**Hand-over after the visit to the deep-rack customer**

A food distributor is filling a hall with deep pallet racking that no truck can enter. They need a four-way pallet shuttle: a low vehicle that runs under a stored pallet, lifts it, carries it out of the lane and changes to the cross aisle at right angles. We would build 300 a year.

- **Load:** 1,500 kg, centred within 100 mm in any direction. Pallets measure 1,200 to 1,600 mm across the lane and 1,000 to 1,200 mm along it.
- **Height:** pallets stand 140 mm above the lane rails. The shuttle passes beneath, then carries them along the lane at least 15 mm clear.
- **Rails, all with 44 mm heads:** lane rails at 914 mm centres. Aisle rails cross them at 1,030 mm centres, 10 mm lower. The lane rails have 80 mm gaps at the crossings.
- **Room:** 1,070 mm wide in the lane, 1,320 mm long at a crossing. The service hoist takes 320 kg.
- **Pace:** 1.4 m/s empty, 1 m/s loaded. Lift within 2 s, change direction within 3 s, stop within 2 mm of a mark.
- **Duty:** 25 pallets an hour, 30 m out and 30 m back, for 8 hours on a charge.
- **Surroundings:** -15 to 45 °C, with melt water, nails and splinters dropping from the pallets.
- **Safety and rescue:** anyone entering the rack must be able to stop it, beside it or from a distance. Another shuttle must be able to fetch it out with a flat battery.

We are machine builders. Tooling stretches to one small mould, with no casting patterns or press tools. Final assembly has hand tools and a hoist; the presses stay at the benches.

## Design

**What the 140 mm gap leaves**

I set the lowered height at 131 mm, 9 below the pallet. The top 8 are grip pads, which hold a sagging pallet off the deck. Between floor and deck, 113.5 mm remains for everything that drives and lifts.

The load cases are a full lift, a full direction change and a lane wheel hanging over a rail gap, each with the load 100 mm off centre. The shuttle comes to 278 kg, so 1,778 kg rolls.

**One stroke for two jobs**

The shuttle must swap wheel sets and raise a pallet. Separate drives would need a third gearmotor about 350 mm long, in the room of the battery or the servo drives. Hydraulics would bring a pump, and oil that thickens at -15 °C.

Instead, four cranks of 32 mm throw move two carriers through 64 mm. Lowest, the carriers stand the shuttle on its aisle wheels. After 22 mm, at 72° of crank, it stands on its lane wheels. At 23 mm the carriers meet the pallet bars and raise them through the other 41. Both ends are dead centres, where the load does not turn the motor.

Lowered, the aisle treads lie 23 mm below the lane treads: 10 for the rail step, 5 for the guide flanges and 8 to clear the lane rails.

**Wheels for a crossing**

A single Ø100 wheel would drop 10 mm at each gap, onto the lower aisle rail. Lane wheels therefore stand in pairs 118 mm apart, eight in all. With an outer wheel hanging, its neighbour carries up to 1,500 × 0.67 × 0.57 + 75 ≈ 650 kg, or 6.4 kN.

The wheel overhangs its NJ205 roller bearing by 43.5 mm, centre to centre, and a 6205 sits 46 mm further in. The roller bearing sees 6.4 × (1 + 43.5/46) = 12.4 kN against a static rating of 27. The Ø25 axle bends at 277 N m / 1,534 mm³ = 181 MPa, so it is 42CrMo4.

There are four aisle wheels. Each carries 444 kg centred and about 590 with the load off diagonally. I buy Ø110 x 50 wheels ordered for 600 kg. Raised, their flanges come within 2 mm of the bar plates, so there is no room for larger ones.

**One travel motor, two directions**

While it travels, only one wheel set touches rails, so one motor turns both and the other set spins free. A second motor would need its own drive and reducer.

A 4.8 N m servo drives through 7:1, then 40/28 to two aisle wheels and 30/21 to four lane wheels: 10:1 either way. At 3,000 rpm the lane wheels give 1.57 m/s. Torque is 4.8 × 10 × 0.92 = 44 N m, or 800 N at the aisle tread. Taking rolling resistance as 2%, 350 N, the rest accelerates a full load at about 0.25 m/s².

Telescopic cardan shafts follow the aisle wheels up and down, bending 16° at most. A hexagon shaft crosses beneath the lift shafts to the lane wheels. Its flats are ground, with 0.06 mm of play in the gears, because play here becomes stopping error.

**Lifting torque in a flat box**

Payload, bars and carriers come to about 1,600 kg. At mid-stroke they ask 1,600 × 9.81 × 0.032 = 502 N m, about 550 with a tenth for friction.

The same servo drives an 80:1 planetary reducer rated 330 N m, then 29/17: 330 × 29/17 × 0.98 = 550 N m, and 800 at peak. Four equal gears in a row keep the two lift shafts in step, with the battery between the shafts. The crank rollers stand 261 mm apart at the ends of the stroke, so a load 100 mm off centre still lies between them.

**Bars and frame**

Each bar is a 150 x 6 plate on two 16 x 25 ribs, in S355. Off centre, one bar carries 750 + 1,500 × 100/662 = 977 kg. Spread over the 1,016 mm between its feet, that gives 1,217 N m / 7,060 mm³ = 172 MPa and 4.4 mm of sag. Along the bars, the feet stand in line with the crank rollers, so the load does not cock the carriers' guides.

The cranks take their load 51 mm outside the bulkheads' middle planes and try to tip them. Two tie bars above and the screwed floor below hold them upright.

A welded frame would warp and then need both ends bored in one setting. I use separate S355 plates, 12 mm for walls and bulkheads, machined flat and joined by dowels and screws.

**Plates, billets and one mould**

At 300 a year without patterns, the frame and skin are mostly laser-cut plate and sheet. Gear cases are milled from 6061, which also saves mass. Spur gears are hobbed, carburised and ground in 16MnCr5. Carriers are flame-cut from 42CrMo4 and milled, with hardened roller tracks.

The one mould makes the lane tyres, in TPU over grooved and knurled steel cores, so that they can neither walk nor turn.

**Dirt, cables and people**

Two drip trays under the gaps beside the bars keep what falls in off the power electrics, and six floor drains let water out. The carriers sweep the whole height of the end bays, so cables reach the ends through the side pods, over the wheels. No cable moves.

A stop button sits in a well at the rear, 2 mm behind the panel's face. A radio stop receiver in series with it serves whoever walks in with the transmitter. For rescue, the side walls have hook notches, and a socket at each end feeds 24 V to open the brakes.

Motors, reducers, cardan shafts, bearings, aisle wheels, battery, drives and sensors are bought.

**Building it with hand tools**

1. Dowel and screw the frame together.
2. Drop in the wheel and transfer gearboxes, pressed and greased at the bench, and push the cross shaft through from the side.
3. Fit cranks and guides, set in the lift gearbox, then slide the lift shafts through. Only then tighten the two middle gearboxes to the floor.
4. Slide the carriers in from the ends. The cardan hubs go onto keyed stubs and take a set screw, so no press is needed inside.
5. Fit lane wheels, electrics and battery, then tie bars, ends, bars and covers.

Four screws free the deck over the battery. With the deck, the side covers and then the shuttle's end taken off, a fork cheek unbolts to change an aisle wheel.

**Check against the brief**

The model that follows does not yet have the higher-rated aisle wheels, the larger battery, the wider gap over the drip trays, the three further stop buttons or the rescue hooks and cable called for here. All five hold up its release.

- **Pass under 140 mm:** 131, to be tested. A stored pallet's sag, still to be measured, must stay below 9 mm. A board hanging more than 18 mm would rub the deck, which lies only 5.5 mm over the battery and carries nothing.
- **15 mm clear along the lane:** met for a stiff pallet. 131 + 41 - 140 - 4.4 of sag leaves 27.6 mm, before tyre squash and the pallet's own bending. In the aisle the pallet rides lowered, 144 mm above the lane rails and 9 mm over the deck. The bars' own sag takes about 3 of these, all that grip pads of 2 mm would give; pads of 8 leave 6 for the pallet's own sag and the squash of the rubber. No pallet support or stored pallet may reach into the aisle, which the buyer has yet to confirm, and a pallet that sags further presses on the deck and then on the battery, which can burn if crushed. The worst pallet's own sag on the bars is still to be measured against those 6 mm; each millimetre more of pad comes off the 9 under a stored pallet.
- **Pallet sizes:** to be tested. At 1,600 mm a pallet overhangs the bars by 394 mm a side, and its drooping ends use up clearance.
- **1,500 kg, 100 mm off centre:** not met yet by the aisle wheels, the rest to be tested. The bars hold a spread load by calculation. A pallet bearing only at a bar's middle would double the stress to 345 MPa, near yield. Whether any of the buyer's pallets does so is still to be asked; if so, the bars need a stronger steel. The aisle wheels have 2% in hand on level rails and none on uneven ones, and their supplier must confirm the rating at speed and 45 °C. They must be ordered for a higher load in the same size, worked out from how uneven the rails are; a harder tread may cost grip, and yields less, so a high spot loads it more. Whether such a wheel can be had is still to be asked. A crank roller takes up to 1,500 × 0.86 × 0.54 + 60 ≈ 750 kg, or 7.4 kN, which also needs confirming. The lane tyres at a gap are to be tested.
- **Rails:** met. The wheels stand at the rails' 914 and 1,030 mm centres, and pairs 118 mm apart bridge the 80 mm gaps. Treads of 50 mm cover the 44 mm heads, and the flanges have 3 mm of play a side.
- **Room and mass:** met, 1,194 of 1,320 mm long, 975 of 1,070 mm wide, screw heads included, and 278 of the hoist's 320 kg.
- **Speed:** met empty, 1.57 m/s against 1.4. Loaded, to be tested, as it rests on the assumed rolling resistance.
- **Lift and direction change:** 108° and 72° at 132°/s take 0.8 and 0.55 s plus ramps. With a pallet raised, a direction change takes the whole 180°, or 1.4 s plus ramps. Met by calculation, with 2 s allowed for the lift and 3 s for the change, but the lift has no margin on rated torque at mid-stroke and leans on the peak for a moment. The front cranks also lag about 3° at mid-stroke, from twist in the shafts, and more with the load off centre.
- **Stop within 2 mm:** to be tested. I estimate ±0.7 mm of gear play at the tread.
- **8 hours:** (25 × 24 kJ / 3,600 s + 70 W) × 8 h = 1.9 kWh of 2.05. The 24 kJ a pallet is an estimate, so to be tested, above all at -15 °C. Under a tenth is in hand, which cold or aged cells lose. With those it is not met, so a larger battery and the room for it must be worked out.
- **Temperature and dirt:** to be tested. In the aisle a fully loaded, off-centre bar sags about 3 mm, which uses up its gap over the drip tray. More gap, from a lower tray or a stiffer bar, must be worked out before release.
- **Stopping it:** at a distance, to be tested among the steel racks; the transmitter is ordered separately, and everyone who enters must carry one. Beside it, not met: three of the four faces have no button. Each needs one, in series with the rear one; at the front the stop receiver must make way, to a place where no metal shuts off its radio, and room in the side pods has to be worked out.
- **Rescue:** not met yet. The notches and sockets are there, but the hooks and cable for the rescuing shuttle are still to be designed. How both catch deep in a lane, where nobody can reach them, has to be worked out.

design.py (build123d, millimetres) builds the pieces and their assembly, and ends with product, the parts list, where each made piece names the folder of its shop programs. Its other words: bodies: what moves as one, the first standing still; joins: how the copies of a body hold; joints: a tree, each at 0 in the pose drawn; stops: copies that meet at the end of a range; loops: pins that close a linkage; couples: gears, screws, belts and cables; followers: pushed along until they touch; rolls: how it runs on the floor; cables: drawn only; order: each copy with the way it comes from, and how far; show: about six seconds of the product at work; along: threaded on before the wire is fixed; carries: the load of its use; yearly: how many are made in a year; spec: the ratings, loads, sizes and flows of such a product; drives: what moves each axis; tools: tool points with their payload. Part 1 of 4:

FILE: design.py
"""Four-way pallet shuttle, 1194 x 972 x 131, for 1500 kg.

One servo turns the lane wheels and the aisle wheels. A second turns four cranks, which move two carriers:
down, the shuttle stands on its aisle wheels; half way, on its lane wheels; up, the carriers raise the pallet bars.
"""
from collections import defaultdict
from math import acos, asin, atan2, cos, degrees, hypot, pi, radians, sin, sqrt, tan

from build123d import *


# Heights count from the underside of the lane treads. Near is -y, front is +x.
LENGTH, WIDTH, HEIGHT = 1194, 972, 131
NEAR, FAR, REAR, FRONT = -1, 1, -1, 1
SIDES, ENDS = {NEAR: "near", FAR: "far"}, {REAR: "rear", FRONT: "front"}
X, Y, Z = Vector(1, 0, 0), Vector(0, 1, 0), Vector(0, 0, 1)

# Standard parts
PITCH = {3: 0.5, 4: 0.7, 5: 0.8, 6: 1, 8: 1.25, 12: 1.5, 16: 1.5}
TAP_DRILL = {3: 2.5, 4: 3.3, 5: 4.2, 6: 5, 8: 6.8, 12: 10.5, 16: 14.5}
CLEAR = {3: 3.4, 4: 4.5, 5: 5.5, 6: 6.6, 8: 9}
CAP_HEAD = {3: (5.5, 2.5), 5: (8.5, 4), 6: (10, 5), 8: (13, 6)}  # ISO 4762: head, key
FLAT_KEY = {3: 2, 5: 3, 6: 4, 8: 5}  # ISO 10642, ISO 7380
SUNK_HEAD = 2.24  # ISO 10642, times the thread
COUNTERBORE = {6: (11, 7), 8: (14, 9)}
BEARINGS = {6005: (25, 32, 47, 12), 6205: (25, 33.6, 52, 15), 6805: (25, 28.8, 37, 7), 6007: (35, 43.6, 62, 14),
            "NJ205": (25, 33.6, 52, 15), "NCF3007": (35, 45, 62, 20)}  # bore, inner ring, outside, width
LIP_BORE = {6005: 40, 6205: 44, 6805: 32, 6007: 54, "NJ205": 45}
RACE_DEPTH = 0.8
JOURNAL, COLLAR, BIG_JOURNAL, BIG_COLLAR = 25, 31, 35, 42
KEY_W, KEY_H, KEY_L, LONG_KEY_L, KEY_SUNK, HUB_KEYWAY = 8, 7, 22, 50, 4, 15.8  # DIN 6885 A for a 25 shaft
CIRCLIPS = {25: (23.9, 1.2, 1.3, 30), 35: (33, 1.5, 1.6, 41)}  # DIN 471: groove, thickness, groove width, outside
DOWEL_D, DOWEL_L, DOWEL_DRILL, DOWEL_HOLE, LID_DOWEL_L = 6, 16, 5.8, 8.3, 28
LEAD_IN, HEX_LEAD, END_FLOAT, SLIP = 0.5, 2, 0.3, 0.03
HEX_PLAY, CLOSE_HEX_PLAY = 0.15, 0.06  # the close fit, on ground flats, is for the travel gears
DOWEL_OUT = {size: wide + 3.5 for size, (*_, wide) in BEARINGS.items()}  # a lid finds its dowels before its bearings
DOWEL_IN = {size: LID_DOWEL_L - out + END_FLOAT for size, out in DOWEL_OUT.items()}
SEAL_D, SEAL_T, SEAL_GAP = 35, 4, 1
CRANK_SEAL_D, CRANK_SEAL_T, SEAL_LEAD = 45, 7, 3.5  # DIN 3760
ROLLER_D, ROLLER_W, STUD_FACE, STUD_SHANK, STUD_L = 30, 14, 23, 12, 25  # cam follower KRV30; its stud is threaded M12 x 1.5 behind the shank
STUD_NUT_AF, STUD_NUT_T = 18, 6  # ISO 4035
SPLINE_D, SPLINE_TEETH, SPLINE_MODULE, SPLINE_SHIFT, SPLINE_PLAY = 35, 26, 1.25, 0.8, 0.05  # JIS D 2001; the shaft's gaps are as deep as a gear's
SHIM_SIZE, SHIM_T, SHIM_SLOT = (35, 30), 0.5, 9
KEYED_HUB, SET_SCREW_IN, TIGHT = 36, 7, 0.015  # TIGHT: ground journals are m5, bearing seats N7, keyseats N9, pin holes P7
SEAT = {size: outside - TIGHT for size, (_, _, outside, _) in BEARINGS.items()}
FREE_SEAT = {size: outside + TIGHT for size, (_, _, outside, _) in BEARINGS.items()}  # G7: lids slide over their bearings by hand
WASHER_D, WASHER_T, WASHER_ROOM = 32, 7, (38, 9)
END_THREAD, THREAD_DEPTH, FOOT_THREAD, COVER_THREAD = 16, 15.5, 13, 7  # depths of blind threads

# Wheels
WHEEL_D, TREAD, CORE_D, TYRE_EDGE, CROWN = 100, 50, 84, 1.5, 0.3
AXLE_Z = WHEEL_D / 2
INNER_X, OUTER_X, WHEEL_Y = 292, 410, 432
DISC_D, DISC_T, DISC_PCD, DISC_RECESS, DISC_SUNK = 70, 3, 59, 74, 1
HUB_RECESS_D, HUB_L = 44, 41
CORE_GROOVES, CORE_GROOVE = (12, 25, 38), (82, 6)  # middles; diameter and width
FLANGE_D, FLANGE_T, WHEEL_GAP = 110, 5, 11
AISLE_X, AISLE_Y = 515, 331  # wheelbase
AISLE_D, AISLE_CORE_D, AISLE_FLANGE_EDGE = 110, 90, 1
RAIL_STEP, RAIL_CLEAR, FLANGE_H = 10, 8, (FLANGE_D - WHEEL_D) / 2  # the aisle rails lie RAIL_STEP under the lane rails
AISLE_DROP = RAIL_STEP + RAIL_CLEAR + FLANGE_H  # so that the lane wheels' flanges pass over their rails
AISLE_Z = AISLE_D / 2 - AISLE_DROP
RISE = AISLE_DROP + FLANGE_H  # off its rails it stands on the aisle wheels' flanges

# Skin
DECK_Z, COVER_T, PANEL_T, DECK_Y = 122, 2.5, 2, 254
PANEL_X, FLAP_PLAY = LENGTH / 2 - PANEL_T, 1.25
COVER_X, COVER_Y = PANEL_X - FLAP_PLAY, WIDTH / 2 - PANEL_T
SKIRT_Z, STRIP_Z, PANEL_Z = 8, 28, 112
POINT_X, HEEL_X, POINT_R = 530, 483, 10
ARCH_X, ARCH_Z, ARCH_R = (237, 467), 103, 52
OPENING_X, OPENING_Z, FLAP_Y, FLAP_Z = 170, 107, 340, 115
SLOT_X, SLOT_Y, SLOT_SIZE = 50, 456, (120, 32)
VENT_X, VENT_Z, VENTS, VENT_PITCH, VENT_SIZE = 77, 95, 15, 7.8, (3.5, 22)
SIDE_EYE = {NEAR: ((-564, 28), (17, 15)), FAR: ((116, 42), (20, 40))}  # the side sensors' openings: middle, size
PANEL_SCREWS = {NEAR: [(x, 19) for x in (-522, 522)], FAR: [(x, 19) for x in (-522, -193, 193, 522)]}
PANEL_STUDS = [(end * x, z) for end in ENDS for x, z in ((215, 28), (203, 95), (492, 95), (543, 18))]
END_POINT_Y, END_HEEL_Y, END_HEEL_Z = 405, 346, 12
WINDOW_Y, WINDOW_Z, WINDOW_T = (260, 307), (13, 94), 5
END_STUDS = [(y, z) for y in (-305, 305) for z in (25, 105)]
FINGER_W, FINGER_Z, FINGERTIP_Z = 60, 103, 109  # a notch in the rear end, to lift the deck by
STRIPE_Y, STRIPE_PITCH, STRIPE_Z, STRIPE_LEAN, STRIPE_WIDTHS = 90, 24, (29, 65), 20, (16, 14, 12, 10, 8, 6, 4.5)

# Chassis
FLOOR_Z, FLOOR_T, WALL_T, END_T = 6, 5, 12, 6
PILOT_PLAY, SPOT_FACE = 0.1, 1
FOOT_HOLE = 7  # the two middle gearboxes line up on their shafts before they are screwed to the floor
WALL_Y, BULKHEAD_X, WALL_Z = 408, 451, DECK_Z - COVER_T
POD_Y, BAY_X, END_X = WALL_Y + WALL_T, BULKHEAD_X + WALL_T, PANEL_X - WINDOW_T - END_T
WALL_MID, BULKHEAD_MID = WALL_Y + WALL_T / 2, BULKHEAD_X + WALL_T / 2
CORNER_SCREWS, CORNER_DOWELS, CORNER_THREAD = (28, 42, 56, 70), (14, 84), 17
WALL_FEET, BULKHEAD_FEET = [117 * k for k in range(-3, 4)], [side * y for side in SIDES for y in (30, 75, 185, 230, 265, 300, 370)]  # M6, through the floor
DRAINS, DRAIN_D = [(x, side * 315) for x in (-425, 425) for side in SIDES] + [(x, -300) for x in (-210, 60)], 10
POST_L = COVER_Y - COVER_T - POD_Y
COVER_SCREWS, END_SCREWS = (-540, -190, 190, 540), (64, 88)
DECK_SCREWS = (-235, 235)
TIE_Y, TIE_W, TIE_H = 238, 20, 12
TIE_Z = WALL_Z - TIE_H / 2
TRAY_T, TRAY_Z, TRAY_LIP, TRAY_SCREWS, TRAY_THREAD = 1, 88, 10, (-380, -240, 0, 240, 380), 9
TRAY_Y, TRAY_TOP = TIE_Y + TIE_W / 2, WALL_Z - 0.5
TRAYS = {NEAR: ((-410, -205), 305), FAR: ((-410, 410), WALL_Y - 0.3)}  # from and to along x, outer edge
EYE_BOLTS, TOW_X, TOW_NOTCH = (-178, 178), 560, (20, 14)  # M8 threads for eye bolts to DIN 580; notches for a rescue shuttle's hooks
LOOM_X, SECOND_LOOM_X, LOOM_Z = END_X - 6, END_X - 10.5, 111
HOOKS, HOOK_T = [end * x for end in ENDS for x in (255, 351, 490)], 5
SADDLE_ROOM, SADDLE_WALL, SADDLE_W, SADDLE_SCREW = (20, 13), 1.5, 12, 17
FLOOR_SADDLES = [(215, 144, 0), (56, 150, 0), (55, 200, -90), (-187, 290, 90), (259, 340, 180), (-171, -285, -90)]  # x, y, turn
END_SADDLES, END_SADDLE_Z = {FRONT: (-365, 119, 365), REAR: (-365, -200, 365)}, 104

# Bars
BAR_L, BAR_W, BAR_T, GRIP_T = 1182, 150, 6, 8  # the grip pads hold a sagging pallet off the deck
BAR_Z = HEIGHT - GRIP_T - BAR_T
RIB_L, RIB_W, RIB_H, RIB_Y = 1136, 16, 25, 66
REST_Z = BAR_Z - RIB_H
PIN_X, PIN_Y, PIN_SCREW, PIN_HEAD, PIN_L = 430, 294, 9, (36, 16), 102
PIN_HOLES, PIN_THREAD = [(j * PIN_SCREW, k * PIN_SCREW) for j in (-1, 1) for k in (-1, 1)], 8
BAR_SCREWS = [(end * PIN_X + x, PIN_Y - AISLE_Y + y) for end in ENDS for x, y in PIN_HOLES]
GUIDE_D, BUSH_D, BUSH_L, PIN_PLAY = 16, 20, 30, 0.6  # ISO 2795 bushes; the bars' pins have play for weld scatter and sag
BAR_GUIDE_Z, BAR_GUIDE_BACK, BAR_GUIDE_SCREWS = 73, 15, [(22, -9), (22, 9)]
BAR_TRAVEL = BAR_GUIDE_Z - BUSH_L / 2 - (BAR_Z - PIN_L)

# Travel gearing: 7 x 40 / 28 to the aisle wheels, 7 x 30 / 21 to the lane wheels
MODULE, BACKLASH, PRESSURE_ANGLE, GEAR_ROOM = 2, 0.07, 20, 1.5  # backlash is taken off each gear of a pair
TRAVEL_RATIO, TRANSFER_TEETH, AISLE_TEETH, PINION_TEETH, WHEEL_TEETH, IDLER_TEETH = 7, 28, 40, 21, 30, 29
CROSS_Z, LINE_Z, TRAVEL_Z, CROSS_AF = 40, 63, 55, 17
CROSS_HEX_L, CROSS_RELIEF = 22, 20.5  # each gear runs in its own two bearings and grips the cross shaft over this length only, so that the shaft can lean and bend
CROSS_X = INNER_X - sqrt((MODULE * (PINION_TEETH + WHEEL_TEETH) / 2) ** 2 - (AXLE_Z - CROSS_Z) ** 2)
COUNTER_Y = -AISLE_Y + sqrt((MODULE * (TRANSFER_TEETH + AISLE_TEETH) / 2) ** 2 - (LINE_Z - CROSS_Z) ** 2)
TRAVEL_Y = COUNTER_Y + sqrt((MODULE * TRANSFER_TEETH) ** 2 - (TRAVEL_Z - CROSS_Z) ** 2)

# Wheel cases and idle housings: places are (x, z)
CASE_Y, CASE_LID, CASE_T, CASE_POCKET, BOSS_D, BOSS_H = 375, 22, 33, 23, 62, 18
AXLE_SPAN, AXLE_HEAD, CASE_FACE, CASE_CORNER, LID_FLOOR = 31, 3, (2, 20), 8.5, 3
WHEEL_AXES, IDLER_AXIS, CROSS_AXIS = [(INNER_X, AXLE_Z), (OUTER_X, AXLE_Z)], ((INNER_X + OUTER_X) / 2, AXLE_Z), (CROSS_X, CROSS_Z)
CASE_OUTLINE = [(205, 10), (449, 10), (449, TRAY_Z), (205, TRAY_Z)]
CASE_SCREWS = [(x, z) for x in (215, 321.5, 439) for z in (20, 79)]
CASE_DOWELS, CASE_JACKS = [(250, 79), (380.5, 19)], [(232, 79), (380.5, 79)]  # jacks: M6 threads that push a lid off
AXLE_KEYS = (AXLE_SPAN / 2, WHEEL_Y - CASE_Y + HUB_L / 2)
IDLE_FLANGE, IDLE_SQUARE, HOUSING_FLANGE_T, IDLE_PCD = 90, 76, 8, 77

# Transfer case and mitre gears: places are (y, z)
TRANSFER_X, TRANSFER_LID, TRANSFER_T, TRANSFER_POCKET, TRANSFER_FACE = 160, 16, 40, 24, (2, 22)
LINE_AXIS, COUNTER_AXIS, TRAVEL_AXIS = (-AISLE_Y, LINE_Z), (COUNTER_Y, CROSS_Z), (TRAVEL_Y, TRAVEL_Z)
TRANSFER_Z = FLOOR_Z + SHIM_T  # it is shimmed to the height of the cross shaft
TRANSFER_OUTLINE = [(-382, TRANSFER_Z), (-166, TRANSFER_Z), (-166, 103), (-236, 103), (-251, 88), (-277, 88), (-277, 112), (-382, 112)]
TRANSFER_SCREWS = [(-372, 16), (-372, 102), (-289, 102), (-322, 13), (-175, 15), (-175, 94)]
TRANSFER_DOWELS, TRANSFER_JACKS = [(-348, 13), (-215, 95)], [(-374, 32), (-282, 82)]
TRANSFER_FOOT_X, TRANSFER_FOOT_Y = (11, 30), (-360, -192)
TRANSFER_FEET = [(x, y) for x in TRANSFER_FOOT_X for y in TRANSFER_FOOT_Y]
MITRE_MODULE, MITRE_TEETH, MITRE_BACKLASH = 4, 14, 0.1
MITRE_D, MITRE_FRONT, MITRE_RIM, MITRE_BACK = 58.6, 20, 27, 34  # from the apex
BEVEL_X, BEVEL_ROOM, BEVEL_PILOT, BEVEL_SPIGOT, BEVEL_THROAT = TRANSFER_X + TRANSFER_T, 60, 61, 4, 18
BEVEL_BOX = ((-45, 52), (TRANSFER_Z, 88), 78)  # y from the apex, z, length
BEVEL_SEAT, BEVEL_HUB = 36, 66  # from the apex
BEVEL_SCREWS = [(-303, 14), (-231, 14), (-267, 80)]
RETAINER_T, RETAINER_SCREWS = 3, [(-36, -10), (28, -26)]  # x and z from the apex
MITRE_SPIGOT_D, MITRE_SPIGOT_L, SLEEVE_D, SLEEVE_SEAT = 26, 14, 34, BEARINGS[6007][3] + 2 * END_FLOAT
REDUCERS = {"travel": (90, 100, 50, 80, 6, TRANSFER_LID, TRANSFER_POCKET), "lift": (100, 150, 60, 84, 8, 18, 40)}  # body, length, pilot, bolt circle, thread, neck, shaft
OUTPUT_FROM, TRAVEL_TIP = 43, TRANSFER_LID + TRANSFER_POCKET - 0.5  # an output shaft's start, from the motor's flange; its tip, from the output flange
MOTOR_SQUARE, MOTOR_L, MOTOR_FLANGE, MOTOR_PILOT, MOTOR_PCD, MOTOR_SHAFT, MOTOR_PLUG = 86, 200, 10, 80, 100, (19, 34), 18  # IEC 60072 flange F100

# Cardan shafts, DIN 808 with keyed 20 bores
YOKE_D, YOKE_L, STUB_D, STUB_L, TRUNNION = 36, 38, 20, 20, 9
STUB_KEY_W, STUB_KEY_L, STUB_KEY_SUNK, YOKE_KEYWAY = 6, 18, 3.5, 12.8  # DIN 6885 A for a 20 shaft; a wheel's 22 N m is 73 MPa on its flank, 183 at peak
STUB_KEY_IN = LEAD_IN + STUB_KEY_L / 2  # from the hub's mouth
STUB_KEY_FLOOR = STUB_D / 2 - STUB_KEY_SUNK
STUB_KEY_TOP = STUB_KEY_FLOOR + STUB_KEY_W
LINE_X = (140, 256)  # the aisle shaft's shoulders
INNER_JOINT, OUTER_JOINT = {REAR: LINE_X[0] - YOKE_L, FRONT: LINE_X[1] + YOKE_L}, BULKHEAD_X - YOKE_L - 3

# Lift gearing: 80 x 29 / 17, places are (y, z)
LIFT_MODULE, LIFT_RATIO, LIFT_PINION_TEETH, LIFT_TEETH, LIFT_BACKLASH = 3, 80, 17, 29, 0.2
PINION_SHIFT, PINION_CENTRES = 0.5, 70.4
PINION_SHOULDER, PINION_PILOT, PINION_NECK, SPLINE_L = (45, 2), (38, 20), (31, 15), 28
NECK_R, HOLLOW_D = 2, 50
LIFT_Z, LIFT_AF, THROW = 64, 22, 32
LIFT_HEX_L, LIFT_RELIEF = 40, 27  # cranks and gears grip the lift shafts over this length only, so that these can lean a little
HEX_BORES = {CROSS_AF: (CROSS_HEX_L, CROSS_RELIEF, CLOSE_HEX_PLAY), LIFT_AF: (LIFT_HEX_L, LIFT_RELIEF, HEX_PLAY)}
LIFT_AXES = [(k * LIFT_MODULE * LIFT_TEETH, LIFT_Z) for k in (-1.5, -0.5, 0.5, 1.5)]
LIFT_Y = LIFT_AXES[-1][0]
LIFT_INPUT_Z = 62
LIFT_INPUT = (LIFT_Y + sqrt(PINION_CENTRES ** 2 - (LIFT_Z - LIFT_INPUT_Z) ** 2), LIFT_INPUT_Z)
LIFT_X, LIFT_T, LIFT_FACE, LIFT_HUB = -341, 58, (2, 38), 18
LIFT_LID, LIFT_POCKET = REDUCERS["lift"][5:]
LIFT_OUTLINE = [(-187, FLOOR_Z), (252, FLOOR_Z), (252, 76), (240, 101), (180, 118), (-187, 118)]
LIFT_SCREWS = [(y, z) for y in (-177, -87, 87) for z in (18, 108)] + [(242, 16), (166, 110)]
LIFT_DOWELS, LIFT_JACKS = [(0, 20), (244, 62)], [(-176, 32), (160, 14)]
LIFT_FEET = [(x, y) for x in (-42, -12) for y in (-164, 185)]
CRANK_X, CRANK_D, CRANK_T, CRANK_SHOULDER, CRANK_SPAN, CRANK_TAIL = 468, 88, 25, CRANK_SEAL_T + SEAL_GAP, 62, 4.5  # CRANK_X: face of its outer bearing
CRANK_WEB, NUT_PLAY, NIPPLE_AT = 16, 0.2, -34
CRANK_HOUSING_D, CRANK_FLANGE, CRANK_PCD = 74, 106, 90
CRANK_WALL = BAY_X - SPOT_FACE - CRANK_X

# Carriers: x from the aisle wheels' middle
CARRIER_H, CHANGE = 60, AISLE_DROP  # CHANGE: the stroke before the carriers meet the bars; the other 41 lift the pallet
CARRIER_Z = AISLE_Z - CARRIER_H / 2
BEAM_X, BEAM_TOP, TRACK_FLOOR = (-12, 16), WALL_Z - 2 * THROW - 1.5, 4
FOOT_X, FOOT_L, FOOT_H = CRANK_X + CRANK_SHOULDER + CRANK_T + ROLLER_W / 2, 10, REST_Z - CARRIER_Z - CARRIER_H - CHANGE
LANE_ANGLE = round(degrees(acos(1 - (CHANGE - 1) / THROW)))  # of the cranks, with both the aisle wheels and the bars free
FORK_X, FORK_Y, FORK_WINDOW, FORK_CORNER, FORK_SEAT = 50, (249, 406), (64, 124), 6.5, -48
CHEEK_X, CHEEK_L, CHEEK_HOLES = FORK_WINDOW[0] / 2, 2 * (FORK_Y[1] - AISLE_Y), (-68, 68)
CHEEK_SCREWS, CHEEK_DOWELS = [(y, z) for y in CHEEK_HOLES for z in (-20, 20)], [(y, 0) for y in CHEEK_HOLES]
LUG_X, LUG_Y, LUG_Z = -40, 190, 15
GUIDE_X, GUIDE_Y, BUSH_PLAY = -26, 208, 0.12
BRACKET_W, BRACKET_Z, BRACKET_WEB, BRACKET_ARM, BRACKET_REACH, BRACKET_GAP = 40, 118, 11, 7.5, 39, 0.5
BRACKET_X, BRACKET_SCREWS, BRACKET_DOWELS = BAY_X - SPOT_FACE, (38, 86), (26, 98)  # on a milled pad of the bulkhead
POST_SCREW_Z = BRACKET_Z - (BRACKET_ARM + BRACKET_GAP) / 2

# Controller
CONTROLLER_X, CONTROLLER_SIZE, CONTROLLER_WALL, CONTROLLER_FLOOR = 332, (128, 180, 40), 12, 4
BOARD_SIZE, BOARD_Z, BOARD_POST, BOARD_SCREWS = (98, 116, 1.6), 11, 8, [(x, y) for x in (-34, 34) for y in (-38, 38)]
PORTS, PORT_Z, PORT_THREAD, PORT_L, GASKET_T, GASKET_GAP, LEDGE = (-36, -12, 12, 36), 17, 8, 14, 3, 2, 4.5
LID_SCREWS = [(x, y) for x in (-60, 60) for y in (-72, 0, 72)] + [(0, -86), (0, 86)]
EAR_T, EAR_L, EAR_HOLE, SOCKET_L = 3, 16, 10, 8
CONTROLLER_FEET = [(k * (CONTROLLER_SIZE[0] / 2 + EAR_HOLE), y) for k in (-1, 1) for y in (-60, 60)]

# Bought electrics: size, rows of screws, and sockets as (face, offset, height, diameter)
DEVICES = {
    "Battery": ((500, 218, 108), (-80, 80), {"plus": (Y, 145, 90, 18), "minus": (Y, 185, 90, 18), "charge": (-Y, 205, 16, 20), "data": (-Y, 170, 16, 12), "switch": (-Y, -136, 16, 10)}),
    "Servo drive": ((80, 150, 50), (-60, 60), {"motor": (Y, 25, 36, 18), "encoder": (Y, 2, 36, 14), "supply": (Y, -26, 16, 20), "stop": (Y, -2, 12, 10), "stop out": (-Y, 0, 12, 10), "in": (Y, 12, 12, 10), "out": (Y, 26, 12, 10), "chopper": (-Y, -25, 34, 12)}),
    "Brake resistor": ((140, 60, 30), (0,), {"lead": (X, 14, 20, 10)}),
    "Main fuse": ((64, 40, 30), (0,), {"in": (-X, -12, 16, 14), "tap": (X, 12, 16, 8)}),
    "Contactor": ((50, 50, 58), (0,), {"coil": (X, 12, 16, 8)}),
    "Terminal block": ((90, 48, 36), (0,), {"minus": (-Y, -30, 16, 14), "lift": (-X, -14, 16, 16), "travel": (-X, 14, 16, 16), "tap": (X, -14, 16, 8)}),
    "Converter": ((90, 56, 32), (0,), {"plus": (-X, -15, 16, 8), "minus": (-X, 14, 16, 8), "out": (-Y, 7, 17, 10), "fan": (Y, -30, 16, 8)}),
    "Safety relay": ((90, 44, 24), (0,), {"coil": (-X, -14, 16, 8), "drives": (-X, 14, 12, 8), "control": (X, -14, 14, 8), "button": (Y, -20, 14, 8)}),
    "Charging contacts": ((90, 60, 26), (0,), {"lead": (-X, 19, 16, 18)}),
    "Tag reader": ((60, 44, 22), (0,), {"lead": (-X, 14, 10, 10)}),
    "Height switch": ((30, 100, 37), (0,), {"lead": (-Z, 0, -24, 10)}),
    "Fan": ((60, 60, 25), (0,), {"lead": (X, -20, 12, 6)}),
    "Sensor hub": ((90, 40, 40), (0,), {"a": (-X, 12, 30, 10), "b": (-X, -12, 18, 10), "c": (X, 12, 30, 10), "d": (X, -12, 18, 10), "e": (-Y, -30, 18, 10), "f": (-X, 12, 16, 10), "g": (X, 12, 16, 10), "trunk": (-Z, 28, 0, 12), "through": (-Z, -28, 0, 12)}),
    "Pallet sensor": ((116, 30, 50), (0,), {"lead": (-X, -10, 18, 8)}),
    "Side sensor": ((18, 36, 58), (0,), {"lead": (Y, 0, 18, 8)}),
    "End sensor": ((36, 30, 30), (0,), {"a": (-X, 10, 7, 8), "b": (X, 10, 7, 8), "c": (X, 10, 21, 8)}),
    "Gap sensor": ((36, 26, 28), (0,), {"lead": (-X, -9, 21, 7)}),
    "Light bar": ((196, 48, 12), (0,), {"a": (-X, -11, 7, 8), "b": (X, -11, 7, 8)}),
    "Stop button": ((46, 46, 28), (0,), {"lead": (X, 14, 8, 8)}),
    "Stop receiver": ((78, 52, 26), (0,), {"lead": (-X, 14, 10.5, 8)}),
    "Main switch": ((24, 26, 26), (0,), {"lead": (-X, 9, 16, 7)}),
    "Rescue socket": ((24, 26, 16), (0,), {"lead": (X, 9, 10.5, 7)}),
    "Angled rescue socket": ((24, 26, 16), (0,), {"lead": (Y, 0, 10.5, 7), "mouth": (-Y, 0, 9, 12)}),
    "Radio": ((130, 24, 12), (0,), {"lead": (-X, 8, 8, 7)}),
}
LINK_X, LINK_Y, LINK_PITCH, LINK_SIZE, TERMINAL = 165, (226, 312), 20, (33, 16, 3), (20, 18, 20)  # copper links from fuse to contactor to terminal block
LINK_ROOM, LINK_COVER_L, LINK_COVER_T, LINK_EAR = (22, 27.5), 35, 2, 12
TERMINALS = {"Main fuse": [(0, 28)], "Contactor": [(0, -33), (0, 33)], "Terminal block": [(30, -33)]}  # M6
ON_FLOOR = [("Battery", -35, 0, 0), ("Servo drive", -332, -250, -90), ("Servo drive", -74, 315, -90), ("Brake resistor", -320, 295, 0), ("Main fuse", LINK_X, 188, 0), ("Contactor", LINK_X, 269, 0),
            ("Terminal block", 135, 355, 0), ("Converter", 330, 215, 0), ("Safety relay", 325, 295, 0), ("Charging contacts", 340, -185, 0), ("Tag reader", -15, -380, 0)]  # x, y, turn
IN_POD = {NEAR: [("Sensor hub", -130, 60), ("Pallet sensor", SLOT_X, 101), ("Side sensor", *SIDE_EYE[NEAR][0])],
          FAR: [("Sensor hub", -150, 62), ("Pallet sensor", -SLOT_X, 101), ("Side sensor", *SIDE_EYE[FAR][0])]}  # x, z
FAN_AT, FAN_D, SWITCH_Z = (56, 56), 54, 62
LIGHT_Y, LIGHT_Z, LIGHT_LENS, END_EYE_Z, END_EYE_D = 170, 47, (184, 38), 26, 16
BUTTON_Z, BUTTON_D, BUTTON_HOLE = 70, 40, 43  # mushroom head to IEC 60947-5-5
WELL_ROOM, WELL_WALL, WELL_T, WELL_FLOOR = (78, 46), 3, 20, 6  # the button stands in a well, 2 behind the rear panel's face
CONTACT_PAD, READER_FACE, ANTENNA, RADIO_AT = (70, 44), (48, 30), (122, 18), (207, 84)
MAIN_AT, GAP_EYE_AT, RESCUE_AT, LOW_RESCUE_AT, MAIN_D = (86, 85), (-140, 85), (-240, 85), (-375, 24), 16
END_EYES = {"End sensor": (0, END_EYE_Z), "Gap sensor": GAP_EYE_AT}
END_DEVICES = {FRONT: {**END_EYES, "Radio": RADIO_AT, "Stop receiver": (0, BUTTON_Z), "Angled rescue socket": LOW_RESCUE_AT}, REAR: {**END_EYES, "Main switch": MAIN_AT, "Rescue socket": RESCUE_AT}}


# ---------------------------------------------------------------- features

def facing(origin, way):
    """A plane whose z is way; its y points up if it stands upright."""
    return Plane(origin, x_dir=X if abs(way.Z) == 1 else Z.cross(way), z_dir=way)


def polar(r, angle):
    return r * cos(radians(angle)), r * sin(radians(angle))


def bolt_circle(centre, pcd, start=45):
    return [(centre[0] + u, centre[1] + v) for u, v in (polar(pcd / 2, start + 90 * k) for k in range(4))]


def bearing_angle(a, b):
    return degrees(atan2(b[1] - a[1], b[0] - a[0]))


def outline(corners, radius=0):
    """A polygon; a corner's third number is its own radius."""
    with BuildSketch() as sketch:
        with BuildLine():
            Polyline(*[c[:2] for c in corners], close=True)
        make_face()
        for u, v, r in [(*c, radius)[:3] for c in corners]:
            if r:
                fillet(sketch.vertices().sort_by_distance((u, v, 0))[0], r)
    return sketch.sketch


def both_hands(corners):
    return corners + [(-c[0], *c[1:]) for c in reversed(corners)]


def window(middle, size, radius):
    with BuildSketch() as sketch:
        with Locations(middle):
            RectangleRounded(*size, radius) if radius else Rectangle(*size)
    return sketch.sketch


def hexagon(af):
    with BuildSketch() as sketch:
        RegularPolygon(af / 2, 6, major_radius=False, rotation=30)
    return sketch.sketch


def pad(sketch, z0, z1, plane=Plane.XY, mode=Mode.ADD):
    extrude(plane.offset(z0) * sketch, z1 - z0, dir=plane.z_dir, mode=mode)


def pocket(sketch, z0, z1, plane=Plane.XY):
    pad(sketch, z0, z1, plane, Mode.SUBTRACT)


def bosses(places, d, z0, z1, plane=Plane.XY, mode=Mode.ADD):
    with Locations(*[plane.location * Pos(u, v, (z0 + z1) / 2) for u, v in places]):
        Cylinder(d / 2, abs(z1 - z0), mode=mode)


def holes(places, d, z0, z1, plane=Plane.XY):
    bosses(places, d, z0, z1, plane, Mode.SUBTRACT)


def seats(places, d, mouth, floor, plane=Plane.XY, lead=LEAD_IN):
    """Holes with a 45 degree lead-in at the mouth."""
    holes(places, d, mouth, floor, plane)
    way = 1 if floor > mouth else -1
    with Locations(*[plane.location * Pos(u, v, mouth + way * lead / 2) for u, v in places]):
        Cone(*(d / 2 + lead, d / 2)[::way], lead, mode=Mode.SUBTRACT)


def drill_points(places, d, floor, way, plane):
    with Locations(*[plane.location * Pos(u, v, floor + way * 0.15 * d) for u, v in places]):
        Cone(*(d / 2, 0)[::way], 0.3 * d, mode=Mode.SUBTRACT)


def countersunk(places, d, mouth, floor, plane=Plane.XY):
    seats(places, CLEAR[d], mouth, floor, plane, (SUNK_HEAD * d - CLEAR[d]) / 2)


def counterbored(places, d, mouth, floor):
    across, deep = COUNTERBORE[d]
    holes(places, CLEAR[d], mouth, floor)
    holes(places, across, mouth, mouth + (deep if floor > mouth else -deep))


def tapped(places, d, mouth, floor, plane=Plane.XY):
    """Blind threads, drilled three pitches deeper."""
    holes(places, d, mouth, floor, plane)
    holes(places, TAP_DRILL[d], floor, floor + (3 if floor > mouth else -3) * PITCH[d], plane)


def bearing_seats(places, size, mouth, floor, through, plane=Plane.XY, fit=SEAT):
    seats(places, fit[size], mouth, floor, plane)
    holes(places, LIP_BORE[size], floor, through, plane)


def half_section(corners):
    return Plane.XZ * outline(corners)


def stepped(start, outside, inside=(), edge=LEAD_IN):
    """Half section of a turned piece from z = start: steps are (diameter, up to z). Outer edges are chamfered, but not those of a circlip's groove."""
    def side(steps, sign):
        corners, z0 = [], start
        for k, (d, z1) in enumerate(steps):
            for z, way, other in ((z0, 1, k - 1), (z1, -1, k + 1)):
                free = not 0 <= other < len(steps)
                if edge and z1 - z0 > 2 * edge and (free or sign * (d - steps[other][0]) > 2 + 2 * TIGHT):
                    corners += [(d / 2 - sign * edge, z), (d / 2, z + way * edge)][::way]
                else:
                    corners.append((d / 2, z))
            z0 = z1
        return corners
    return half_section(side(outside, 1) + (side(inside, -1)[::-1] if inside else [(0, outside[-1][1]), (0, start)]))


def tube(d, bore, z0, z1, edge=LEAD_IN):
    return stepped(z0, [(d, z1)], [(bore, z1)], edge)


def key_outline(z, wide=KEY_W, long=KEY_L):
    with BuildSketch() as sketch:
        with Locations((0, z)):
            SlotOverall(long, wide, rotation=90)
    return sketch.sketch


def keyseat(z, long=KEY_L):
    pocket(key_outline(z, KEY_W - TIGHT, long), JOURNAL / 2 - KEY_SUNK, COLLAR / 2, Plane.YZ)


def stub_keyseat(z):
    return key_outline(z, STUB_KEY_W - TIGHT, STUB_KEY_L)


def keyway(z0, z1, reach=HUB_KEYWAY, wide=KEY_W):
    pocket(window((reach / 2, 0), (reach, wide), 0), z0, z1)


def hex_bore(af, mouth, far):
    """A short hexagon at the mouth, which slides on the shaft; from there to the far end the shaft runs free."""
    grip, relief, play = HEX_BORES[af]
    inner = mouth + (grip if far > mouth else -grip)
    holes(ORIGIN, relief, inner, far)
    for z in (mouth, inner):
        seats(ORIGIN, af, z, (mouth + inner) / 2, lead=min(HEX_LEAD, (relief - af) / 2))
    pocket(hexagon(af + play), *sorted((mouth, inner)))


def tip_d(teeth, module=MODULE, shift=0):
    return module * (teeth + 2 + 2 * shift)


def gear_room(teeth, module=MODULE, shift=0):
    return tip_d(teeth, module, shift) + 2 * GEAR_ROOM


def gear_pocket(rooms):
    with BuildSketch() as sketch:
        for axis, d in rooms:
            with Locations(axis):
                Circle(d / 2)
        cusps = [v for v in sketch.vertices() if sum(abs(hypot(v.X - a[0], v.Y - a[1]) - d / 2) < 0.01 for a, d in rooms) == 2]
        fillet(cusps, 2)
    return sketch.sketch


def tooth_gaps(teeth, module=MODULE, backlash=BACKLASH, shift=0):
    """The gaps of an involute spur gear or spline with a tooth on +x."""
    pitch, alpha = module * teeth / 2, radians(PRESSURE_ANGLE)
    base, middle = pitch * cos(alpha), pitch + shift * module
    root, top = middle - 1.25 * module, middle + 1.2 * module
    foot, wider = max(base, root), backlash - 2 * shift * module * tan(alpha)

    def flank(r, hand):
        roll = acos(base / max(r, base))
        return polar(r, hand * degrees(pi / 2 / teeth + wider / 2 / pitch + tan(roll) - roll - tan(alpha) + alpha))
    with BuildSketch() as gap:
        with BuildLine():
            for hand in (-1, 1):
                ThreePointArc(flank(foot, hand), flank((3 * foot + 2 * middle) / 5, hand), flank(middle, hand))
                ThreePointArc(flank(middle, hand), flank((middle + top) / 2, hand), flank(top, hand))
                if foot > root:
                    Line(flank(root, hand), flank(foot, hand))
            ThreePointArc(flank(root, -1), (root, 0), flank(root, 1))
            Line(flank(top, -1), flank(top, 1))
        make_face()
    return Sketch([Rot(0, 0, (k + 0.5) * 360 / teeth) * gap.face() for k in range(teeth)])


def spline_gaps(play=0):
    return tooth_gaps(SPLINE_TEETH, SPLINE_MODULE, play, SPLINE_SHIFT)


MITRE_CONE = MITRE_MODULE * MITRE_TEETH / sqrt(2)


def mitre_gap():
    """A mitre gear's gap at the heel, square to the pitch cone: spherical involutes and a round root."""
    pitch = radians(45)
    base = asin(sin(pitch) * cos(radians(PRESSURE_ANGLE)))

    def involute(cone):
        return acos(min(1, cos(cone) / cos(base))) / sin(base) - acos(min(1, tan(base) / tan(cone)))

    def flank(cone, hand):
        half = pi / 2 / MITRE_TEETH + MITRE_BACKLASH / 2 / (MITRE_MODULE * MITRE_TEETH) + involute(cone) - involute(pitch)
        out, along = sin(cone) * cos(half), cos(cone)
        return hand * MITRE_CONE * sqrt(2) * sin(cone) * sin(half) / (out + along), MITRE_CONE * (out - along) / (out + along)
    with BuildSketch() as gap:
        with BuildLine():
            for hand in (-1, 1):
                Spline(*[flank(base + radians(a), hand) for a in (0, 1.5, 3.5, 6, 8.5, 11)])
            wide, deep = flank(base, 1)
            ThreePointArc((-wide, deep), (0, deep - wide), (wide, deep))
            Line(flank(base + radians(11), -1), flank(base + radians(11), 1))
        make_face()
    return gap.sketch


MITRE_HEEL = Plane((X - Z).normalized() * MITRE_CONE, x_dir=Y, z_dir=X - Z)


def mitre_teeth():
    """The toothed head of a mitre gear, with its apex at the origin and a tooth on +x."""
    slope = tan(radians(45) + atan2(MITRE_MODULE, MITRE_CONE))
    rim = MITRE_D / 2
    heel = (MITRE_HEEL * mitre_gap()).wire()
    gap = Solid.make_loft([heel.transform_geometry(Matrix([[k, 0, 0, 0], [0, k, 0, 0], [0, 0, k, 0]])) for k in (0.55, 1.15)], ruled=True)
    revolve(half_section([(0, -MITRE_FRONT), (MITRE_FRONT * slope, -MITRE_FRONT), (rim, -rim / slope), (rim, -MITRE_RIM), (rim - MITRE_BACK + MITRE_RIM, -MITRE_BACK), (0, -MITRE_BACK)]), Axis.Z)
    with PolarLocations(0, MITRE_TEETH, 180 / MITRE_TEETH):
        add(gap, mode=Mode.SUBTRACT)


def ears(name):
    (length, _, _), rows, _ = DEVICES[name]
    return [(k * (length / 2 + min(EAR_HOLE, length / 3)), y) for k in (-1, 1) for y in rows]


def ears_at(name, u, v, turn=0):
    return [(u + p.X, v + p.Y) for p in (Vector(*ear).rotate(Axis.Z, turn) for ear in ears(name))]


ORIGIN = [(0, 0)]
CASE_ROOMS = [(CROSS_AXIS, gear_room(PINION_TEETH)), (IDLER_AXIS, gear_room(IDLER_TEETH)), *[(a, gear_room(WHEEL_TEETH)) for a in WHEEL_AXES]]
TRANSFER_ROOMS = [(LINE_AXIS, gear_room(AISLE_TEETH)), (COUNTER_AXIS, gear_room(TRANSFER_TEETH) - 1), (TRAVEL_AXIS, gear_room(TRANSFER_TEETH))]
LIFT_ROOMS = [*[(a, gear_room(LIFT_TEETH, LIFT_MODULE)) for a in LIFT_AXES], (LIFT_INPUT, gear_room(LIFT_PINION_TEETH, LIFT_MODULE, PINION_SHIFT))]
TRAVEL_CLOCK = 45 + bearing_angle(COUNTER_AXIS, TRAVEL_AXIS)
EDGE_UP = Plane(origin=(0, 0, 0), x_dir=Z, z_dir=Y)  # for holes in a plate's upper and lower edges: places are (z, x)


# ---------------------------------------------------------------- chassis

def make_floor():
    with BuildPart() as part:
        pad(window((0, 0), (2 * BAY_X, 2 * POD_Y), 2), 0, FLOOR_T)
        pad(window((0, 0), (2 * (AISLE_X + BEAM_X[0] - 3), 2 * GUIDE_Y + BRACKET_W), 8), 0, FLOOR_T)  # under the guide posts
        for name, x, y, turn in ON_FLOOR:
            holes(ears_at(name, x, y, turn), 5, 0, FLOOR_T)
            if face := {"Charging contacts": CONTACT_PAD, "Tag reader": READER_FACE}.get(name):
                pocket(window((x, y), (face[0] + 2, face[1] + 2), 4), 0, FLOOR_T)
        holes([(CONTROLLER_X + x, y) for x, y in CONTROLLER_FEET], 5, 0, FLOOR_T)
        holes([(x + u, y + v) for x, y, turn in FLOOR_SADDLES for u, v in [polar(SADDLE_SCREW, turn + 90)]], 5, 0, FLOOR_T)
        holes([(LINK_X + v, y) for y in LINK_Y for _, v in LINK_COVER_SCREWS], 5, 0, FLOOR_T)
        holes(GEARBOX_FEET, FOOT_HOLE, 0, FLOOR_T)
        holes(FRAME_FEET, CLEAR[6], 0, FLOOR_T)
        holes(DRAINS, DRAIN_D, 0, FLOOR_T)
    return part.part


GEARBOX_FEET = [(TRANSFER_X + x, y) for x, y in TRANSFER_FEET] + [(LIFT_X + x, y) for x, y in LIFT_FEET]
FRAME_FEET = [(x, side * WALL_MID) for side in SIDES for x in WALL_FEET] + [(end * BULKHEAD_MID, y) for end in ENDS for y in BULKHEAD_FEET]
IDLE_AXES = [(-x, z) for x, z in WHEEL_AXES]


def at_corners(heights):
    return [(end * BULKHEAD_MID, z) for end in ENDS for z in heights]


def wall_faces(side):
    """Outside and inside."""
    return (0, WALL_T)[::side]


def side_wall(side, stock=0):
    """stock: left in the housings' seats for milling."""
    outside, inside = wall_faces(side)
    with BuildPart() as part:
        pad(outline(both_hands([(END_X, FLOOR_Z), (END_X, 102), (END_X - 20, 102, 6), (END_X - 20, WALL_Z)])), 0, WALL_T)
        holes(WHEEL_AXES + IDLE_AXES, BOSS_D - 2 * stock, 0, WALL_T)
        holes([CROSS_AXIS], 26, 0, WALL_T)
        counterbored(at_corners(CORNER_SCREWS), 6, outside, inside)
        seats(at_corners(CORNER_DOWELS), DOWEL_D + SLIP, inside, outside)
        tapped([(WALL_T / 2, x) for x in WALL_FEET], 6, FLOOR_Z, FLOOR_Z + FOOT_THREAD, EDGE_UP)
        holes(CASE_SCREWS, 8, 0, WALL_T)
        holes([p for axis in IDLE_AXES for p in bolt_circle(axis, IDLE_PCD)], 6, 0, WALL_T)
        holes([p for device in IN_POD[side] for p in ears_at(*device)], 5, 0, WALL_T)
        _, x, z = IN_POD[side][0]
        holes([(x + k * DEVICES["Sensor hub"][2]["trunk"][1], z) for k in (-1, 1)], 16, 0, WALL_T)
        if side == FAR:
            holes([FAN_AT], FAN_D, 0, WALL_T)
            holes(ears_at("Fan", *FAN_AT), 5, 0, WALL_T)
        tapped([(WALL_T / 2, x) for x in COVER_SCREWS], 3, WALL_Z, WALL_Z - COVER_THREAD, EDGE_UP)
        for end in ENDS:
            tapped([(z, WALL_T / 2) for z in END_SCREWS], 6, end * END_X, end * (END_X - THREAD_DEPTH), Plane.YZ)
            pocket(window((end * TOW_X, FLOOR_Z), (TOW_NOTCH[0], 2 * TOW_NOTCH[1]), 5), 0, WALL_T)
    return part.part


def make_near_wall():
    return side_wall(NEAR)


def make_far_wall():
    return side_wall(FAR)


CRANK_AXES, NOTCH_R = [(side * LIFT_Y, LIFT_Z) for side in SIDES], 8.5


def rib_notch(y, stock=0):
    return window((y, WALL_Z), (RIB_W + 2 * (NOTCH_R - stock), 2 * (WALL_Z - REST_Z - stock)), NOTCH_R - stock)


def axle_slot(side, stock=0):
    """Only the drive axle's neck passes the bulkhead; its cardan shaft stays inside."""
    wide = STUB_D + 3 - 2 * stock
    return window((side * AISLE_Y, AISLE_Z + THROW), (wide, wide + 2 * THROW), wide / 2 - 0.5)


def bracket_pad(side):
    return window((side * GUIDE_Y, (FLOOR_Z + WALL_Z) / 2), (BRACKET_W + 2, WALL_Z + 2 * NOTCH_R), NOTCH_R)


def on_pads(heights):
    return [(side * GUIDE_Y, z) for side in SIDES for z in heights]


def on_end(heights):
    return [(z, WALL_T / 2) for z in heights]


def make_bulkhead(stock=0):
    """The bars' ribs rest on the notches in its upper edge. stock: left for milling in the cranks' seats, on the ends, and on the edges where the load reverses."""
    with BuildPart() as part:
        pad(outline(both_hands([(WALL_Y + stock, FLOOR_Z), (WALL_Y + stock, REST_Z), (AISLE_Y + RIB_Y, REST_Z), (AISLE_Y + RIB_Y, BAR_Z - 1), (AISLE_Y - RIB_Y, BAR_Z - 1), (AISLE_Y - RIB_Y, WALL_Z)])), 0, WALL_T)
        for side in SIDES:
            for cut in (rib_notch(side * (AISLE_Y + RIB_Y)), rib_notch(side * (AISLE_Y - RIB_Y), stock), axle_slot(side, stock)):
                pocket(cut, 0, WALL_T)
            pocket(bracket_pad(side), WALL_T - SPOT_FACE, WALL_T)
            tapped(on_end(CORNER_SCREWS), 6, side * WALL_Y, side * (WALL_Y - CORNER_THREAD), Plane.YZ)
            seats(on_end(CORNER_DOWELS), DOWEL_D - TIGHT, side * WALL_Y, side * (WALL_Y - DOWEL_HOLE), Plane.YZ)
            drill_points(on_end(CORNER_DOWELS), DOWEL_DRILL, side * (WALL_Y - DOWEL_HOLE), -side, Plane.YZ)
            holes(bolt_circle((side * LIFT_Y, LIFT_Z), CRANK_PCD), CLEAR[8], 0, WALL_T)
            holes([(side * TIE_Y, TIE_Z)], CLEAR[6], 0, WALL_T)
            holes([(side * (PIN_Y - u), BAR_GUIDE_Z + v) for u, v in BAR_GUIDE_SCREWS], 6, 0, WALL_T)
        holes(CRANK_AXES, CRANK_HOUSING_D - 2 * stock, 0, WALL_T)
        holes(CRANK_AXES, CRANK_FLANGE + 1, WALL_T - SPOT_FACE, WALL_T)
        holes(on_pads(BRACKET_SCREWS), CLEAR[8], 0, WALL_T)
        seats(on_pads(BRACKET_DOWELS), DOWEL_D - TIGHT, WALL_T - SPOT_FACE, WALL_T - SPOT_FACE - DOWEL_HOLE)
        tapped([(WALL_T / 2, y) for y in BULKHEAD_FEET], 6, FLOOR_Z, FLOOR_Z + FOOT_THREAD, EDGE_UP)
        tapped([(WALL_T / 2, y) for y in EYE_BOLTS], 8, WALL_Z, WALL_Z - END_THREAD, EDGE_UP)
        holes(ears_at("Height switch", 0, SWITCH_Z), 5, 0, WALL_T)
        holes([(0, SWITCH_Z + DEVICES["Height switch"][2]["lead"][2])], 14, 0, WALL_T)
    return part.part


def make_tie_bar():
    """It keeps the bulkheads from leaning under the overhung cranks, and carries the deck's edge."""
    with BuildPart() as part:
        Box(2 * BULKHEAD_X, TIE_W, TIE_H)
        for end in ENDS:
            tapped(ORIGIN, 6, end * BULKHEAD_X, end * (BULKHEAD_X - FOOT_THREAD), Plane.YZ)
        tapped([(0, x) for x in TRAY_SCREWS], 5, TIE_W / 2, TIE_W / 2 - TRAY_THREAD, EDGE_UP)
    return part.part


def tray_screws(side):
    (x0, x1), _ = TRAYS[side]
    return [(x, TIE_Z) for x in TRAY_SCREWS if x0 < x < x1]


def drip_tray(side):
    """It hangs on a tie bar under the gaps beside a pallet bar, keeps what falls in off the electrics, and drains at its ends."""
    (x0, x1), edge = TRAYS[side]

    def trough(inset):
        y0, y1, z, r = side * (TRAY_Y + inset), side * (edge - inset), TRAY_Z + inset, 2 * TRAY_T - inset
        return outline([(y0, TRAY_TOP), (y0, z, r), (y1, z, r), (y1, TRAY_TOP)])
    with BuildPart() as part:
        pad(trough(0), x0, x1, Plane.YZ)
        pocket(trough(TRAY_T), x0, x1, Plane.YZ)
        pocket(window((side * edge, TRAY_TOP), (4 * TRAY_T, 2 * (TRAY_TOP - TRAY_Z - TRAY_LIP)), 0), x0, x1, Plane.YZ)
        holes(tray_screws(side), CLEAR[5], -side * TRAY_Y, -side * (TRAY_Y + TRAY_T), Plane.XZ)
    return part.part


def make_near_drip_tray():
    return drip_tray(NEAR)


def make_far_drip_tray():
    return drip_tray(FAR)


def finger_notch(z):
    return window((0, DECK_Z), (FINGER_W, 2 * (DECK_Z - z)), 5)


def well_room(z=0, wider=0):
    return window((0, z), [size + 2 * wider for size in WELL_ROOM], 8.5 + wider)


def well_base():
    return window((0, 0), (WELL_ROOM[0] + 2 * EAR_L, WELL_ROOM[1] + 2 * WELL_WALL), 3)


WELL_SCREWS = ears("Stop receiver")


def make_button_well():
    """Open toward z = 0, with room for fingers beside the button's head."""
    with BuildPart() as part:
        pad(well_base(), 0, EAR_T)
        pad(well_room(wider=WELL_WALL), 0, WELL_T)
        pocket(well_room(), 0, WELL_T - WELL_FLOOR)
        holes(ORIGIN, BUTTON_HOLE, 0, WELL_T)
        holes(ears("Stop button"), 5, 0, WELL_T)
        holes(WELL_SCREWS, CLEAR[5], 0, EAR_T)
    return part.part

def make_end_wall():
    """Both ends share it. Each carries a rescue socket; the front one the radio and the stop receiver, the rear one the stop button and the main switch."""
    with BuildPart() as part:
        pad(outline(both_hands([(POD_Y - 1, FLOOR_Z), (POD_Y - 1, 50, 3), (POD_Y + 7, 50, 3), (POD_Y + 7, BAR_Z - 1, 3), (DECK_Y, BAR_Z - 1), (DECK_Y, WALL_Z)])), 0, END_T)
        countersunk([(side * WALL_MID, z) for side in SIDES for z in END_SCREWS], 6, END_T, 0)
        for side in SIDES:
            pocket(window((side * LIGHT_Y, LIGHT_Z), (LIGHT_LENS[0] + 2, LIGHT_LENS[1] + 2), 3), 0, END_T)
            holes(ears_at("Light bar", side * LIGHT_Y, LIGHT_Z), 5, 0, END_T)
        holes([(0, END_EYE_Z), GAP_EYE_AT], END_EYE_D + 4, 0, END_T)
        pocket(well_room(BUTTON_Z), 0, END_T)
        holes([MAIN_AT, RESCUE_AT], MAIN_D + 4, 0, END_T)
        pocket(finger_notch(FINGERTIP_Z), 0, END_T)
        pocket(window(RADIO_AT, (ANTENNA[0] + 2, ANTENNA[1] + 2), 3), 0, END_T)
        for name, place in (END_DEVICES[FRONT] | END_DEVICES[REAR]).items():
            holes(ears_at(name, *place), 5, 0, END_T)
        holes([(y, END_SADDLE_Z - SADDLE_SCREW) for y in {*END_SADDLES[FRONT], *END_SADDLES[REAR]}], 5, 0, END_T)
        tapped([(END_T / 2, y) for y in DECK_SCREWS], 3, WALL_Z, WALL_Z - COVER_THREAD, EDGE_UP)
        holes(END_STUDS, CLEAR[5], 0, END_T)
    return part.part


def make_panel_post():
    with BuildPart() as part:
        revolve(stepped(0, [(14, POST_L)]), Axis.Z)
        tapped(ORIGIN, 6, POST_L, POST_L - THREAD_DEPTH)
    return part.part


def make_loom_hook():
    """It keeps the cables off the wheels; the pod cover closes it."""
    with BuildPart() as part:
        pad(outline([(0, -8), (39, -8, 4), (39, 7, 1), (34, 7, 1), (34, -3, 3), (14, -3, 3), (14, 7, 1), (0, 7)]), 0, HOOK_T)
    return part.part


# ---------------------------------------------------------------- skin

def arches(margin):
    (x0, x1), top = ARCH_X, ARCH_Z + margin
    return [outline([(end * (x0 - margin), 0), (end * (x1 + margin), 0), (end * (x1 + margin), top, ARCH_R), (end * (x0 - margin), top, ARCH_R)]) for end in ENDS]


BEND_R = 2 * COVER_T  # outside
CORNER_RELIEF, CORNER_GAP = 2.5, 0.6


def cover_top():
    x, y = COVER_X - BEND_R, -COVER_Y + BEND_R
    return outline(both_hands([(x, -WALL_Y), (x, y + CORNER_RELIEF), (x - CORNER_RELIEF, y + CORNER_RELIEF, 1), (x - CORNER_RELIEF, y)])) - window((SLOT_X, -SLOT_Y), SLOT_SIZE, 3)


def cover_skirt(side):
    """Seen from outside. The side panel hides all but the upper lip and the two corners."""
    (x, z), size = SIDE_EYE[side]
    with BuildSketch() as sketch:
        add(outline(both_hands([(COVER_X, SKIRT_Z), (COVER_X, DECK_Z - BEND_R)])))
        add([*arches(2), window((0, 0), (2 * OPENING_X, 2 * OPENING_Z), 8)], mode=Mode.SUBTRACT)
        if side == NEAR:
            add(window((x, z), size, 5), mode=Mode.SUBTRACT)
        for places, d in ((PANEL_SCREWS[side], 7.2), (PANEL_STUDS, 5.2)):
            with Locations(*places):
                Circle(d / 2, mode=Mode.SUBTRACT)
    return sketch.sketch


def cover_flap():
    y = -COVER_Y + COVER_T + CORNER_GAP
    return outline([(y, SKIRT_Z), (-FLAP_Y, SKIRT_Z, 3), (-FLAP_Y, 30, 3), (-WALL_Y + 20, FLAP_Z - 3, 3), (-WALL_Y, FLAP_Z - 3), (-WALL_Y, DECK_Z - BEND_R), (y, DECK_Z - BEND_R)])


def pod_cover(side):
    """Drawn on the near side; the far one is turned half round."""
    with BuildSketch() as bend:
        Circle(BEND_R)
        Circle(BEND_R - COVER_T, mode=Mode.SUBTRACT)
        Rectangle(BEND_R, BEND_R, align=Align.MIN, mode=Mode.INTERSECT)
    x, y, z = COVER_X - BEND_R, COVER_Y - BEND_R, DECK_Z - BEND_R
    with BuildPart() as part:
        pad(cover_top(), WALL_Z, DECK_Z)
        pad(bend.sketch, -x + CORNER_RELIEF, x - CORNER_RELIEF, facing((0, -y, z), -X))
        pad(cover_skirt(side), COVER_Y - COVER_T, COVER_Y, Plane.XZ)
        for end in ENDS:
            pad(bend.sketch, end * WALL_Y, end * (y - CORNER_RELIEF), facing((end * x, 0, z), -end * Y))
            pad(cover_flap(), end * (COVER_X - COVER_T), end * COVER_X, Plane.YZ)
        countersunk([(u, -WALL_MID) for u in COVER_SCREWS], 3, DECK_Z, WALL_Z)
    return part.part


def make_near_pod_cover():
    return pod_cover(NEAR)


def make_far_pod_cover():
    return pod_cover(FAR)


def side_panel(side):
    with BuildPart() as part:
        pad(outline(both_hands([(COVER_X, SKIRT_Z, 1), (COVER_X, STRIP_Z, 1), (HEEL_X, STRIP_Z, POINT_R), (POINT_X, PANEL_Z, POINT_R)])), 0, PANEL_T)
        for arch in arches(0):
            pocket(arch, 0, PANEL_T)
        pocket(window(*SIDE_EYE[side], 5), 0, PANEL_T)
        holes(PANEL_SCREWS[side], 11.5, 0, PANEL_T)
        if side == FAR:
            with BuildSketch():
                with Locations((VENT_X, VENT_Z)), GridLocations(VENT_PITCH, 0, VENTS, 1):
                    SlotOverall(*VENT_SIZE[::-1], rotation=90)
            extrude(amount=PANEL_T, mode=Mode.SUBTRACT)
    return part.part


def make_near_side_panel():
    return side_panel(NEAR)


def make_far_side_panel():
    return side_panel(FAR)


def end_panel(end):
    low = FLOOR_Z - FLOOR_T
    with BuildPart() as part:
        pad(outline(both_hands([(POD_Y, low, 1), (POD_Y, END_HEEL_Z, 1), (END_HEEL_Y, END_HEEL_Z, POINT_R), (END_POINT_Y - 2, PANEL_Z - 3, 5), (END_POINT_Y - 12, PANEL_Z - 3, 1), (END_POINT_Y - 12, PANEL_Z, 1), (WALL_Y, PANEL_Z, 1), (WALL_Y, DECK_Z, 1)])), 0, PANEL_T)
        pocket(outline(both_hands(list(zip(WINDOW_Y, WINDOW_Z))), 8), 0, PANEL_T)
        if end == REAR:
            pocket(finger_notch(FINGER_Z), 0, PANEL_T)
    return part.part


def make_end_panel():
    return end_panel(FRONT)


def make_rear_panel():
    return end_panel(REAR)


def end_window(end):
    """Black acrylic that passes infrared and radio; the light bars shine through its slanted slots."""
    z0, z1 = STRIPE_Z
    with BuildPart() as part:
        pad(outline(both_hands([(FLAP_Y - 15, FLOOR_Z), (FLAP_Y - 15, FLAP_Z)]), 4), 0, WINDOW_T)
        for side in SIDES:
            for k, wide in enumerate(STRIPE_WIDTHS):
                y = STRIPE_Y + k * STRIPE_PITCH - wide / 2
                pocket(outline([(side * u, z) for u, z in ((y, z0), (y + wide, z0), (y + wide + STRIPE_LEAN, z1), (y + STRIPE_LEAN, z1))], 1), 0, WINDOW_T)
        holes(END_STUDS, 8, 0, WINDOW_T)  # wide, so that the acrylic can grow
        if end == REAR:
            pocket(well_room(BUTTON_Z), 0, WINDOW_T)  # stop button
            holes([MAIN_AT, RESCUE_AT], MAIN_D + 4, 0, WINDOW_T)  # main switch and rescue socket
            pocket(finger_notch(FINGER_Z), 0, WINDOW_T)
    return part.part


def make_front_window():
    return end_window(FRONT)


def make_rear_window():
    return end_window(REAR)


DECK_HOLES = [(end * (END_X + END_T / 2), y) for end in ENDS for y in DECK_SCREWS]


def make_deck():
    """Screwed to the end walls. It lies on the bulkheads and the tie bars, clear of the battery."""
    with BuildPart() as part:
        pad(window((0, 0), (2 * PANEL_X - 1, 2 * DECK_Y), 3), 0, COVER_T)
        countersunk(DECK_HOLES, 3, COVER_T, 0)
    return part.part


# ---------------------------------------------------------------- bars

def make_bar_plate():
    with BuildPart() as part:
        pad(window((0, 0), (BAR_L, BAR_W), 6), 0, BAR_T)
        countersunk(BAR_SCREWS, 5, BAR_T, 0)
    return part.part


def make_bar_rib():
    with BuildPart() as part:
        Box(RIB_L, RIB_W, RIB_H)
    return part.part


def make_bar_foot():
    """It meets the carrier right over the cam followers, so that the load doesn't cock the guides."""
    with BuildPart() as part:
        Box(FOOT_L, RIB_W, FOOT_H)
    return part.part


def make_grip_pad():
    with BuildPart() as part:
        pad(window((0, 0), (BAR_L, BAR_W), 6), 0, GRIP_T)
        holes(BAR_SCREWS, 12, 0, GRIP_T)
    return part.part
